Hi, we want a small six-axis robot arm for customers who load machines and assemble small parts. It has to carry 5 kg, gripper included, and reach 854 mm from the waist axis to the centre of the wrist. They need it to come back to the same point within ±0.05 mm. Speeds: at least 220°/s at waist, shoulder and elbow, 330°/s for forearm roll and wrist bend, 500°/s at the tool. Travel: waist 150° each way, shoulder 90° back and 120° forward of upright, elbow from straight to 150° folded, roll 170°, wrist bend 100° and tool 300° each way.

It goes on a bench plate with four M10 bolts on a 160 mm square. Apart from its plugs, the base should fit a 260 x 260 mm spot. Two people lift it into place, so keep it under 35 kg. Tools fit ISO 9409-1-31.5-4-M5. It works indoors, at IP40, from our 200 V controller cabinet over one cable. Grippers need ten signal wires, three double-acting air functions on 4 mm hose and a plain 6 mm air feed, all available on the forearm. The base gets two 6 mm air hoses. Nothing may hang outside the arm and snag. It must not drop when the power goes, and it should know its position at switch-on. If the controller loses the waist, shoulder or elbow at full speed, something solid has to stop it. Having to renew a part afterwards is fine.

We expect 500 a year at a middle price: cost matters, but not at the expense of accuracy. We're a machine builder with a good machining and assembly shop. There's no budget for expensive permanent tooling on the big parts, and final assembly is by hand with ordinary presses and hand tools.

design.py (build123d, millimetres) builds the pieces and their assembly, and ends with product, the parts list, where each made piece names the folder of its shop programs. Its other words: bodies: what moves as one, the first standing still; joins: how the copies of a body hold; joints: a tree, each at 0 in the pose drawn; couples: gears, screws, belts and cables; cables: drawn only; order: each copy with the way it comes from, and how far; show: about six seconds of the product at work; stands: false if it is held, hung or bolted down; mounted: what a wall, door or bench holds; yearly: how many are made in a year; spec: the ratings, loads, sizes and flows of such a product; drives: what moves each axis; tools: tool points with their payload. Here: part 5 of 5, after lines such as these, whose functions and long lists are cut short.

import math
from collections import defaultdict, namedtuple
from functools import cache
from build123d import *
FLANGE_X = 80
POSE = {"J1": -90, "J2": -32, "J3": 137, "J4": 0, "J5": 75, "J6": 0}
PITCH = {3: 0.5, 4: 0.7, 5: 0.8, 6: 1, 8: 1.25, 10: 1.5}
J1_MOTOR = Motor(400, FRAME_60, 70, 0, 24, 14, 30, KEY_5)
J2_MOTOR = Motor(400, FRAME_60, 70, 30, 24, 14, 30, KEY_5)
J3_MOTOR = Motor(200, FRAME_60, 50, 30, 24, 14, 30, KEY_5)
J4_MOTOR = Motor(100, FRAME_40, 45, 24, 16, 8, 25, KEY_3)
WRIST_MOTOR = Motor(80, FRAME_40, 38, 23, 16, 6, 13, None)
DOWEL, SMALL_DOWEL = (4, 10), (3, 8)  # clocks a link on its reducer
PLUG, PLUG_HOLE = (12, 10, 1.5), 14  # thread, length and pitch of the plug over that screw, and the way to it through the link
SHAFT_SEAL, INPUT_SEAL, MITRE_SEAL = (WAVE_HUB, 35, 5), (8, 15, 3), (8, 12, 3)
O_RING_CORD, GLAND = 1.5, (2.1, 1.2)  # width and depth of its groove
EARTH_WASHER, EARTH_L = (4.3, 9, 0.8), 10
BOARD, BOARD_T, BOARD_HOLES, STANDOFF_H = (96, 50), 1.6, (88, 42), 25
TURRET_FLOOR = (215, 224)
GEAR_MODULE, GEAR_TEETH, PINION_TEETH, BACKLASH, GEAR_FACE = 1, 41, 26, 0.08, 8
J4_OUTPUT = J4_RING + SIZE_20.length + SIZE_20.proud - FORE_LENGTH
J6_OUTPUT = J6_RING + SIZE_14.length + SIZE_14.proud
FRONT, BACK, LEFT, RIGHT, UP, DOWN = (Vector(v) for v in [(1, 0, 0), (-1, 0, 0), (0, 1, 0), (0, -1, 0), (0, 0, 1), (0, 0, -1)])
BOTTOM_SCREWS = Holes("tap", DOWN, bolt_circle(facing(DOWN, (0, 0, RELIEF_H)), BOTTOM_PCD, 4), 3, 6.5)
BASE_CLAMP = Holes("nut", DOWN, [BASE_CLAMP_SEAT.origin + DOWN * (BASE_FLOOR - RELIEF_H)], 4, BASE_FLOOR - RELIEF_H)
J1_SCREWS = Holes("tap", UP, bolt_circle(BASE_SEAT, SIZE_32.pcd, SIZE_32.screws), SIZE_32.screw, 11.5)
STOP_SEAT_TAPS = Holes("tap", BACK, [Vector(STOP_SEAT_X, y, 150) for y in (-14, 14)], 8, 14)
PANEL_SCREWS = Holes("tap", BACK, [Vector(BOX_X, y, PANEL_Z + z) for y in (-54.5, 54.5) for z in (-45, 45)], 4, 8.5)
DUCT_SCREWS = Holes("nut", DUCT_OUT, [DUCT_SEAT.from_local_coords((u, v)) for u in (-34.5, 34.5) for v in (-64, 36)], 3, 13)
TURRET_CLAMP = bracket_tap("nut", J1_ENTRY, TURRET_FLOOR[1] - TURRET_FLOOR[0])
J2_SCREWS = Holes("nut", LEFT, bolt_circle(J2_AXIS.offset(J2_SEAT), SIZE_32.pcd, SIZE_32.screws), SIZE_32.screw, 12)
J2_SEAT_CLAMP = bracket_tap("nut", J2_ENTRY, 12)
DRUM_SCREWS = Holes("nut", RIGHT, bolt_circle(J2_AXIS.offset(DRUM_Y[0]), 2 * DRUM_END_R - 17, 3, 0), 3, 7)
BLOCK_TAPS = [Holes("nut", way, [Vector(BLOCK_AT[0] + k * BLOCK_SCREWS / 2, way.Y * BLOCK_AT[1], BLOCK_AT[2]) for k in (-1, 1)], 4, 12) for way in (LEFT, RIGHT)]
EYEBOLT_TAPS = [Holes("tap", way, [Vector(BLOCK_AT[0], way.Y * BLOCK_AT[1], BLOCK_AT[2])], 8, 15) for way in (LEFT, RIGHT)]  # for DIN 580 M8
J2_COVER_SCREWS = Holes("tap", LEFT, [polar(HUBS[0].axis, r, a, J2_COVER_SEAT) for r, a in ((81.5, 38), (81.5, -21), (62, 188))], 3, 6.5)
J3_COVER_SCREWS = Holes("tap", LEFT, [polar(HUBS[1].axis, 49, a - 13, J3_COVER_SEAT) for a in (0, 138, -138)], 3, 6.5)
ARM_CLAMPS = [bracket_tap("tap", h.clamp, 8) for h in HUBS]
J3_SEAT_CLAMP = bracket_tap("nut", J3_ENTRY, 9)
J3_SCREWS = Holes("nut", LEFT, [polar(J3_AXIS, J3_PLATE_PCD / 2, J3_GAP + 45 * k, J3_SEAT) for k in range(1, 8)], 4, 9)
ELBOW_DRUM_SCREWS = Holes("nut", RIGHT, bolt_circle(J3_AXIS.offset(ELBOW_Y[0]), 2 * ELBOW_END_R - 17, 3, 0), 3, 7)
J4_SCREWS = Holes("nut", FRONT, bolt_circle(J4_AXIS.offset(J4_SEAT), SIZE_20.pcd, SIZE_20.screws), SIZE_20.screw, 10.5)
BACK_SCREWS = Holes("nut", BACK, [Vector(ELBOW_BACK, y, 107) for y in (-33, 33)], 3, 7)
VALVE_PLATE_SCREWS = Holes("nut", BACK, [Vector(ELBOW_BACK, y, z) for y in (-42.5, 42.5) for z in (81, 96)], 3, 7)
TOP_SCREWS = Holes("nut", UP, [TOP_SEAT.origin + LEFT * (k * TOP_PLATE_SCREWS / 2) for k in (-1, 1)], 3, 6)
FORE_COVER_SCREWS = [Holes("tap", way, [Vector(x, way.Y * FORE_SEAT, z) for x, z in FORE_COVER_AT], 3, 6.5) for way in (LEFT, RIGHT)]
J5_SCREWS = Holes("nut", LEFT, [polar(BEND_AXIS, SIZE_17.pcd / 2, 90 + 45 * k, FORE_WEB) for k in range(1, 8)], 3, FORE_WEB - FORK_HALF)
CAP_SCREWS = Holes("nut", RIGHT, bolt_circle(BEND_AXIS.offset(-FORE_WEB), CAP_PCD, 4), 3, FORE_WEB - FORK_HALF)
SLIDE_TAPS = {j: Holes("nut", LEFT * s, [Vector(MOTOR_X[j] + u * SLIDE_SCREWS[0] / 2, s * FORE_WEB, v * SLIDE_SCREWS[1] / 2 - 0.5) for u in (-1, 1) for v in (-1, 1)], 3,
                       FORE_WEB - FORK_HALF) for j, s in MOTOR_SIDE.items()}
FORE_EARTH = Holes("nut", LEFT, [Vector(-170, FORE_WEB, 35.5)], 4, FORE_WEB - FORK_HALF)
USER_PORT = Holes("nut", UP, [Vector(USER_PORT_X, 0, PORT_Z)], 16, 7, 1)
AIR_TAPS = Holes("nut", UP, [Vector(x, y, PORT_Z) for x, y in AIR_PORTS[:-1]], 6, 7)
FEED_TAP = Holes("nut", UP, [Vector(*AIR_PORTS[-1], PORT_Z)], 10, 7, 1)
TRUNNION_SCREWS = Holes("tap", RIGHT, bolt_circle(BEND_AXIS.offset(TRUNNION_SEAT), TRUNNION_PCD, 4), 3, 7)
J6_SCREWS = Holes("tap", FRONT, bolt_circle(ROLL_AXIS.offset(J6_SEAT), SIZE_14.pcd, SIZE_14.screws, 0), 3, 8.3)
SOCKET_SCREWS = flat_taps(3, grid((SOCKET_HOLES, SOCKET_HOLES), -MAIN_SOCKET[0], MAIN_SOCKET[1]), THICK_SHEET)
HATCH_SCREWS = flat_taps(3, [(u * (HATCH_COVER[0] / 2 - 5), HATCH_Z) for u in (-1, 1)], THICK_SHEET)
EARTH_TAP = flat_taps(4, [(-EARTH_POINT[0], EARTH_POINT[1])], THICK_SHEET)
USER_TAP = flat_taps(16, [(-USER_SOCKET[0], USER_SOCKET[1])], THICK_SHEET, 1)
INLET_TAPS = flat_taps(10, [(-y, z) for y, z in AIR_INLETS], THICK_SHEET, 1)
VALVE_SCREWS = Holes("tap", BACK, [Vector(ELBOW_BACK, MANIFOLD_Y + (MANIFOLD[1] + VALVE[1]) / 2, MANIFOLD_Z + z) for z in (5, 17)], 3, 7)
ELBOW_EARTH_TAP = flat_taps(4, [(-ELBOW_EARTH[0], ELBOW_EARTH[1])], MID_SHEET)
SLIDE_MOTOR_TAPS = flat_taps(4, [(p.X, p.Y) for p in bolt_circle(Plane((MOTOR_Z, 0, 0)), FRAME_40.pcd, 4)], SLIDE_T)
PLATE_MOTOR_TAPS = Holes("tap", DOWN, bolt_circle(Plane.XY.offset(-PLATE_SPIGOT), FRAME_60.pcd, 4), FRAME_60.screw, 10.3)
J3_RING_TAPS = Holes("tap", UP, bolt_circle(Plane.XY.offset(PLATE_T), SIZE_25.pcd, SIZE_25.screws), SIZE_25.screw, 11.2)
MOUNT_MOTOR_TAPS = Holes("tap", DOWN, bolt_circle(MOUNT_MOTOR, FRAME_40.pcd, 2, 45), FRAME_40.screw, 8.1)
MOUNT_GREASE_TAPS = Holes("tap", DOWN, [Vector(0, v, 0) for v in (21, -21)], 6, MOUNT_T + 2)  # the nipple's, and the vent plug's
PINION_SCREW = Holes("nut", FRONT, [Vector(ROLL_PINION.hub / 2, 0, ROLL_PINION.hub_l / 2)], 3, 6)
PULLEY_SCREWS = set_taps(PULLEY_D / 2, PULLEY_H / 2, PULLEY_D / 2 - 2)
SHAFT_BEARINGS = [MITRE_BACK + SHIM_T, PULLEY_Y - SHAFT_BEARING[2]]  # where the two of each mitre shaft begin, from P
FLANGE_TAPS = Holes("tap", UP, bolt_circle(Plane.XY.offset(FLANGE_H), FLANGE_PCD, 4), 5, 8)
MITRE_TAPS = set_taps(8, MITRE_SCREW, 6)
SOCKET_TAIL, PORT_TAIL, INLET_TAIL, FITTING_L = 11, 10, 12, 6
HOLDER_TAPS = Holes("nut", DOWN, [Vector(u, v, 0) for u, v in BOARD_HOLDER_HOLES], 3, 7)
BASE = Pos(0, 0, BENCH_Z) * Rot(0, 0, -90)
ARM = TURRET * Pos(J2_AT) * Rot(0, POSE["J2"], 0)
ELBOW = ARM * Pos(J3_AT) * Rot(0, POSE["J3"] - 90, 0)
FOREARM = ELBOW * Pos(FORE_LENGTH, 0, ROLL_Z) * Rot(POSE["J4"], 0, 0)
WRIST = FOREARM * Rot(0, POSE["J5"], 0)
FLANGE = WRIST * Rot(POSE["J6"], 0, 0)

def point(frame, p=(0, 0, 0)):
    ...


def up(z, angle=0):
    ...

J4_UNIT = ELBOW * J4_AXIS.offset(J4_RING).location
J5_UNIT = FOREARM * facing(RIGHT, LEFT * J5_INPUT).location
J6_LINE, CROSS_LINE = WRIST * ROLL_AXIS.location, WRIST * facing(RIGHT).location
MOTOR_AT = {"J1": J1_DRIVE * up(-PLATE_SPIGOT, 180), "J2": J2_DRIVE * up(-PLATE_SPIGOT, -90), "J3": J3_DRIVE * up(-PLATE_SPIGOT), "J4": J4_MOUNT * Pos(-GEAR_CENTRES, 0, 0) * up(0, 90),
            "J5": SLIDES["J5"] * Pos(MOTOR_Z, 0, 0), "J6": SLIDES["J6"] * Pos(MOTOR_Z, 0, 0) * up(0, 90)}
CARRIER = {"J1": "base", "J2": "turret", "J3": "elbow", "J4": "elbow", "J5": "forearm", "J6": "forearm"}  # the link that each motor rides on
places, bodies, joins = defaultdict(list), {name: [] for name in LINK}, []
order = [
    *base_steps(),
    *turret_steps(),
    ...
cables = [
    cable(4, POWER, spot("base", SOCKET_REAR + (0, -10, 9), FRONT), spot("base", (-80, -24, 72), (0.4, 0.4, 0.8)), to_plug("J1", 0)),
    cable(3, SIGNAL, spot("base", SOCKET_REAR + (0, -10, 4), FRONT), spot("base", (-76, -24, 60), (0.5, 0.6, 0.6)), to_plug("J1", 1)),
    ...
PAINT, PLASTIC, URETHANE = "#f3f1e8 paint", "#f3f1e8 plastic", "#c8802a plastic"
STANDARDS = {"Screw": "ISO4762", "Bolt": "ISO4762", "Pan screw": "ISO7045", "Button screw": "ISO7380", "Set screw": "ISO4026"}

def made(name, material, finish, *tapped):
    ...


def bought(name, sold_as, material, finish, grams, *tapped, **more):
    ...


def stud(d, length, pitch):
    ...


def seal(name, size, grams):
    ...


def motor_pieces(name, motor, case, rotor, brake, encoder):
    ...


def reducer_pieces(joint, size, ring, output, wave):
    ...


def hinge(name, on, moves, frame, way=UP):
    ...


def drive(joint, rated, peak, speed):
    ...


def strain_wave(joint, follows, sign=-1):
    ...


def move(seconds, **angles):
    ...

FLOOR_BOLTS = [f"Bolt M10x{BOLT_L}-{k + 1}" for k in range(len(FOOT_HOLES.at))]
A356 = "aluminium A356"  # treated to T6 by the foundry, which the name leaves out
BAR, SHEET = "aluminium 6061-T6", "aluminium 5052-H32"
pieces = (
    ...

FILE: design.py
    made("Base", A356, PAINT, BOTTOM_SCREWS, BASE_CLAMP, J1_SCREWS, STOP_SEAT_TAPS, PANEL_SCREWS)
    | made("Turret", A356, PAINT, TURRET_CLAMP, J2_SCREWS, J2_SEAT_CLAMP, DRUM_SCREWS, DUCT_SCREWS, *BLOCK_TAPS, *EYEBOLT_TAPS)
    | made("Upper arm", A356, PAINT, *ARM_CLAMPS, J2_COVER_SCREWS, J3_COVER_SCREWS)
    | made("Elbow housing", A356, PAINT, J3_SCREWS, J3_SEAT_CLAMP, ELBOW_DRUM_SCREWS, J4_SCREWS, BACK_SCREWS, VALVE_PLATE_SCREWS, TOP_SCREWS)
    | made("Forearm", A356, PAINT, J5_SCREWS, CAP_SCREWS, *SLIDE_TAPS.values(), *FORE_COVER_SCREWS, FORE_EARTH, USER_PORT, AIR_TAPS, FEED_TAP)
    | made("Wrist housing", A356, PAINT, TRUNNION_SCREWS, J6_SCREWS)
    | made("Turret drum cover", "ABS", PLASTIC)
    | made("Elbow drum cover", "ABS", PLASTIC)
    | made("J2 cover", "ABS", PLASTIC)
    | made("J3 cover", "ABS", PLASTIC)
    | made("Elbow back cover", "ABS", PLASTIC)
    | made("Forearm cover", "ABS", PLASTIC)
    | made("Rear panel", SHEET, "aluminium", SOCKET_SCREWS, HATCH_SCREWS, EARTH_TAP, USER_TAP, INLET_TAPS)
    | made("Battery cover", SHEET, "aluminium")
    | made("Bottom plate", "steel DC01", "zinc steel")
    | made("Duct cover", SHEET, PAINT)
    | made("Port plate", SHEET, PAINT)
    | made("Valve plate", SHEET, "aluminium", ELBOW_EARTH_TAP)
    | made("Sliding plate", "mild steel S235", "zinc steel", SLIDE_MOTOR_TAPS)
    | made("Harness bracket", "steel DC01", "zinc steel")
    | made("Battery board", "FR4", "green")
    | made("Large motor plate", BAR, "aluminium", PLATE_MOTOR_TAPS)
    | made("J3 motor plate", BAR, "aluminium", PLATE_MOTOR_TAPS, J3_RING_TAPS)
    | made("Stop pin", "alloy steel 42CrMo4", "blackened steel")
    | made("J2 stop ring", "aluminium 7075-T6", "aluminium")
    | made("J3 stop ring", "aluminium 7075-T6", "aluminium")
    | made("J4 motor mount", BAR, "aluminium", MOUNT_MOTOR_TAPS, MOUNT_GREASE_TAPS)
    | made("J4 gear", "case-hardening steel 16MnCr5", "steel")
    | made("J4 pinion", "case-hardening steel 16MnCr5", "steel", PINION_SCREW)
    | made("Cable tube", BAR, "aluminium")
    | made("Pulley", "aluminium 7075-T6", "aluminium", *PULLEY_SCREWS)
    | made("Mitre shaft", "alloy steel 42CrMo4", "steel")
    | made("Trunnion", "steel C45", "steel")
    | made("Bearing holder", BAR, "aluminium")
    | made("Bearing cap", BAR, "aluminium")
    | made("J5 input cover", BAR, "aluminium")
    | made("Nose ring", "steel C45", "blackened steel")
    | made("Tool flange", "alloy steel 42CrMo4", "blackened steel", FLANGE_TAPS)
    | made("Turret block", BAR, "aluminium")
    | motor_pieces("J1", J1_MOTOR, 820, 280, 0, 100)
    | motor_pieces("J2", J2_MOTOR, 820, 300, 480, 100)
    | motor_pieces("J3", J3_MOTOR, 570, 230, 480, 100)
    | motor_pieces("J4", J4_MOTOR, 320, 100, 200, 40)
    | motor_pieces("Wrist", WRIST_MOTOR, 270, 85, 190, 40)
    | reducer_pieces("J1", 32, 1300, 780, 320)
    | reducer_pieces("J2", 32, 1300, 780, 320)
    | reducer_pieces("J3", 25, 690, 350, 160)
    | reducer_pieces("J4", 20, 480, 240, 130)
    | reducer_pieces("J5", 17, 270, 130, 60)
    | reducer_pieces("J6", 14, 230, 80, 40)
    | bought("Mitre gear", "mitre gear, module 1, 20 teeth, bore 6, hardened", "steel", "blackened steel", 16, *MITRE_TAPS)
    | bought("J5 belt", "timing belt 267-3M-6", "rubber", "black rubber", 4)
    | bought("J6 belt", "timing belt 354-3M-6", "rubber", "black rubber", 5)
    | {f"Bearing {number} {ring} ring": {"bought": f"BEARING {number}"} for number in (685, 696, 6804, 6805) for ring in ("outer", "inner")}
    | seal("Shaft seal", SHAFT_SEAL, 6) | seal("Input seal", INPUT_SEAL, 0.8) | seal("Mitre seal", MITRE_SEAL, 0.4)
    | {name: {"bought": f"ORING {name.split()[1]}x{O_RING_CORD}"} for name in places if name.startswith("O-ring")}
    | bought("Plug", "screw plug DIN 906 M12 x 1.5", "steel", "zinc steel", 7, threads=stud(*PLUG))
    | bought("Grease nipple", "grease nipple DIN 71412 A M6", "steel", "zinc steel", 3, threads=stud(6, 5.5, PITCH[6]))
    | bought("Key 5", "parallel key DIN 6885 A 5 x 5 x 18", "steel", "steel", 3.3)
    | bought("Key 3", "parallel key DIN 6885 A 3 x 3 x 14", "steel", "steel", 0.9)
    | bought("Circlip", "internal circlip DIN 472 32 x 1.2", "spring steel", "blackened steel", 2.6, flexible=True)
    | bought("Shim", "shim washer 6 x 8.8 x 0.5", "steel", "steel", 0.12)
    | {name: {"bought": f"ISO2338 {d}x{length}"} for name, (d, length) in (("Dowel", DOWEL), ("Small dowel", SMALL_DOWEL))}
    | bought("Buffer", "urethane sleeve 11 x 15 x 10, 95 Shore A", "TPU", URETHANE, 1)
    | bought("Stop pad", "urethane pad 14 x 9 x 5, 95 Shore A", "TPU", URETHANE, 0.7)
    | bought("Wrist buffer", "urethane pad 24 x 17 x 5, 95 Shore A", "TPU", "black rubber", 2.4)
    | bought("Warning label", "self-adhesive nylon label 50 x 30, printed: arm falls, sling or block it up before loosening this motor", "PA6", "yellow plastic", 0.3)
    | bought("J2 liner", "self-adhesive nylon wear tape 52 x 0.3", "PA6", "white plastic", 7, flexible=True)
    | bought("J3 liner", "self-adhesive nylon wear tape 50 x 0.3", "PA6", "white plastic", 6, flexible=True)
    | bought("Grommet", "open grommet, bore 15, for an 18 mm hole", "rubber EPDM", "black rubber", 1)
    | bought("Wrist plug", "panel plug and socket, 34 poles, keyed and latched, 250 V 3 A", "PA6", "black plastic", 14)
    | bought("Fork plug", "blind grommet for a 46 mm hole in a wall of 3 to 5", "rubber EPDM", PLASTIC, 9)
    | bought("Foam strip", "self-adhesive foam tape 5 x 3", "foam", "light grey rubber", 0.5)
    | bought("Main socket", "circular flange socket, 72 pins, for motors, brakes and encoders, 250 V 10 A", "aluminium", "dark grey paint", 90)
    | bought("User socket", "circular socket M16, 10 pins, with dust cap", "brass", "black plastic", 20, threads=stud(16, 8, 1))
    | bought("Air inlet", "push-in bulkhead fitting for 6 mm tube", "brass", "nickel", 14, threads=stud(10, FITTING_L, 1))
    | bought("Air port 4", "bulkhead fitting M6, push-in for 4 mm tube to a barb for 4 mm tube", "brass", "nickel", 6, threads=stud(6, FITTING_L, 1))
    | bought("Air port 6", "push-in bulkhead fitting M10 x 1 for 6 mm tube, full bore, short tail", "brass", "nickel", 14, threads=stud(10, FITTING_L, 1))
    | bought("Valves", "manifold with three 5/2 double solenoid valves, 7 mm class, 24 V 0.5 W", "aluminium", "light grey plastic", 170, VALVE_SCREWS)
    | bought("Cell holder", "clip holder for three AA cells", "PA6", "black plastic", 14, HOLDER_TAPS)
    | bought("Cell", "lithium cell ER14505 3.6 V with lead and plug", "steel", "blue plastic", 19)
    | bought("Cable tie", "cable tie 3.6 wide", "PA6", "white plastic", 0.5, flexible=True)
    | bought("Entry tie", "cable tie 3.6 wide", "PA6", "white plastic", 0.5, flexible=True)
    | {"Standoff": {"bought": f"STANDOFF M3x{STANDOFF_H}"}, "Washer M10": {"bought": "ISO7089 M10"}}
    | {"Earth screw": {"bought": f"ISO4762 M4x{EARTH_L}", "finish": "brass"}, "Earth washer": {"bought": "ISO7089 M4"}, "Earth nut": {"bought": "ISO4032 M4"}}
)
pieces |= {name: {"bought": f"{STANDARDS[name.rpartition(' ')[0]]} {name.rpartition(' ')[2]}", "finish": "blackened steel"} for name in places if name not in pieces}

product = {
    "name": "Six-axis industrial robot arm, 5 kg, 854 mm",
    "yearly": 500,
    "pieces": pieces,
    "bodies": bodies,
    "joins": joins,
    # The ranges are the controller's. J1 to J3 meet their buffers and J5 its pads a few degrees beyond. J4 and J6 have no stop; J4 is zeroed with its lines lying straight.
    "joints": [
        hinge("J1", "base", "turret", BASE * up(TURRET_FLOOR[0])),
        hinge("J2", "turret", "upper arm", ARM, LEFT),
        hinge("J3", "upper arm", "elbow", ELBOW, LEFT),
        hinge("J4", "elbow", "forearm", FOREARM * Pos(J4_OUTPUT, 0, 0), FRONT),
        hinge("J5", "forearm", "wrist", WRIST, LEFT),
        hinge("J6", "wrist", "flange", FLANGE * Pos(J6_OUTPUT, 0, 0), FRONT),
        *(hinge(f"{joint} rotor", CARRIER[joint], f"{joint} rotor", at) for joint, at in MOTOR_AT.items()),
        hinge("J4 input", "elbow", "J4 input", J4_UNIT),
        hinge("J5 input", "forearm", "J5 input", J5_UNIT, DOWN),
        hinge("J6 input", "wrist", "J6 input", J6_LINE * up(SHAFT_BEARINGS[0])),
        hinge("J6 cross shaft", "wrist", "J6 cross shaft", CROSS_LINE * up(SHAFT_BEARINGS[0])),
    ],
    "couples": [
        strain_wave("J1", "J1 rotor"),
        strain_wave("J2", "J2 rotor"),
        strain_wave("J3", "J3 rotor", 1),
        strain_wave("J4", "J4 input"),
        {"follows": "J4 rotor", "drive": "J4 input", "ratio": -GEAR_TEETH / PINION_TEETH, "between": ["J4 pinion-1", "J4 gear-1"]},
        strain_wave("J5", "J5 input"),
        {"follows": "J5 rotor", "drive": "J5 input", "between": ["Pulley-3", "Pulley-1"], "belt": "J5 belt-1"},
        strain_wave("J6", "J6 input"),
        {"follows": "J6 cross shaft", "drive": "J6 input", "ratio": -1, "between": ["Mitre gear-2", "Mitre gear-1"]},
        # the cross shaft rides on the wrist and its motor on the forearm, so the motor also turns by the angle of J5; a couple has one drive only
        {"follows": "J6 rotor", "drive": "J6 cross shaft", "between": ["Pulley-4", "Pulley-2"], "belt": "J6 belt-1"},
    ],
    # Rated: the motor's rated torque through the gearing, at 75% (J1 to J3), 68% (J4) and 70% (J5); at J6 what the reducer bears. Peak: the lesser of three times that and what the reducer bears.
    # At full speed the motors run at 4170 (J1) to 5000 rpm.
    "drives": [drive("J1", 95, 230, 250), drive("J2", 114, 245, 250), drive("J3", 57, 115, 250), drive("J4", 17, 39, 375), drive("J5", 14.3, 29, 375),
               drive("J6", 4.7, 12, 600) | {"with": "J5"}],
    "tools": [{"on": "Tool flange-1", "at": list(point(FLANGE, FRONT * FLANGE_X)), "payload_kg": 5}],
    "cables": cables,
    "order": order,
    "show": [
        move(1.2, J1=-60, J2=38, J3=112, J5=30, J6=90),
        move(0.8, J2=5, J3=100, J5=75),
        move(1.5, J1=85, J2=0, J3=75, J4=150, J5=-50, J6=-200),
        move(1.2, J2=42, J3=105, J4=0, J5=33, J6=180),
        move(1.6, **POSE),
    ],
    "stands": False,
    "mounted": ["Base-1", *FLOOR_BOLTS],
    "spec": {"grams": 29000, "volts": 200, "ip": 40, "mates": [["Tool flange-1", "PCD 31.5"], ["Base-1", "holes 160"]]},
}
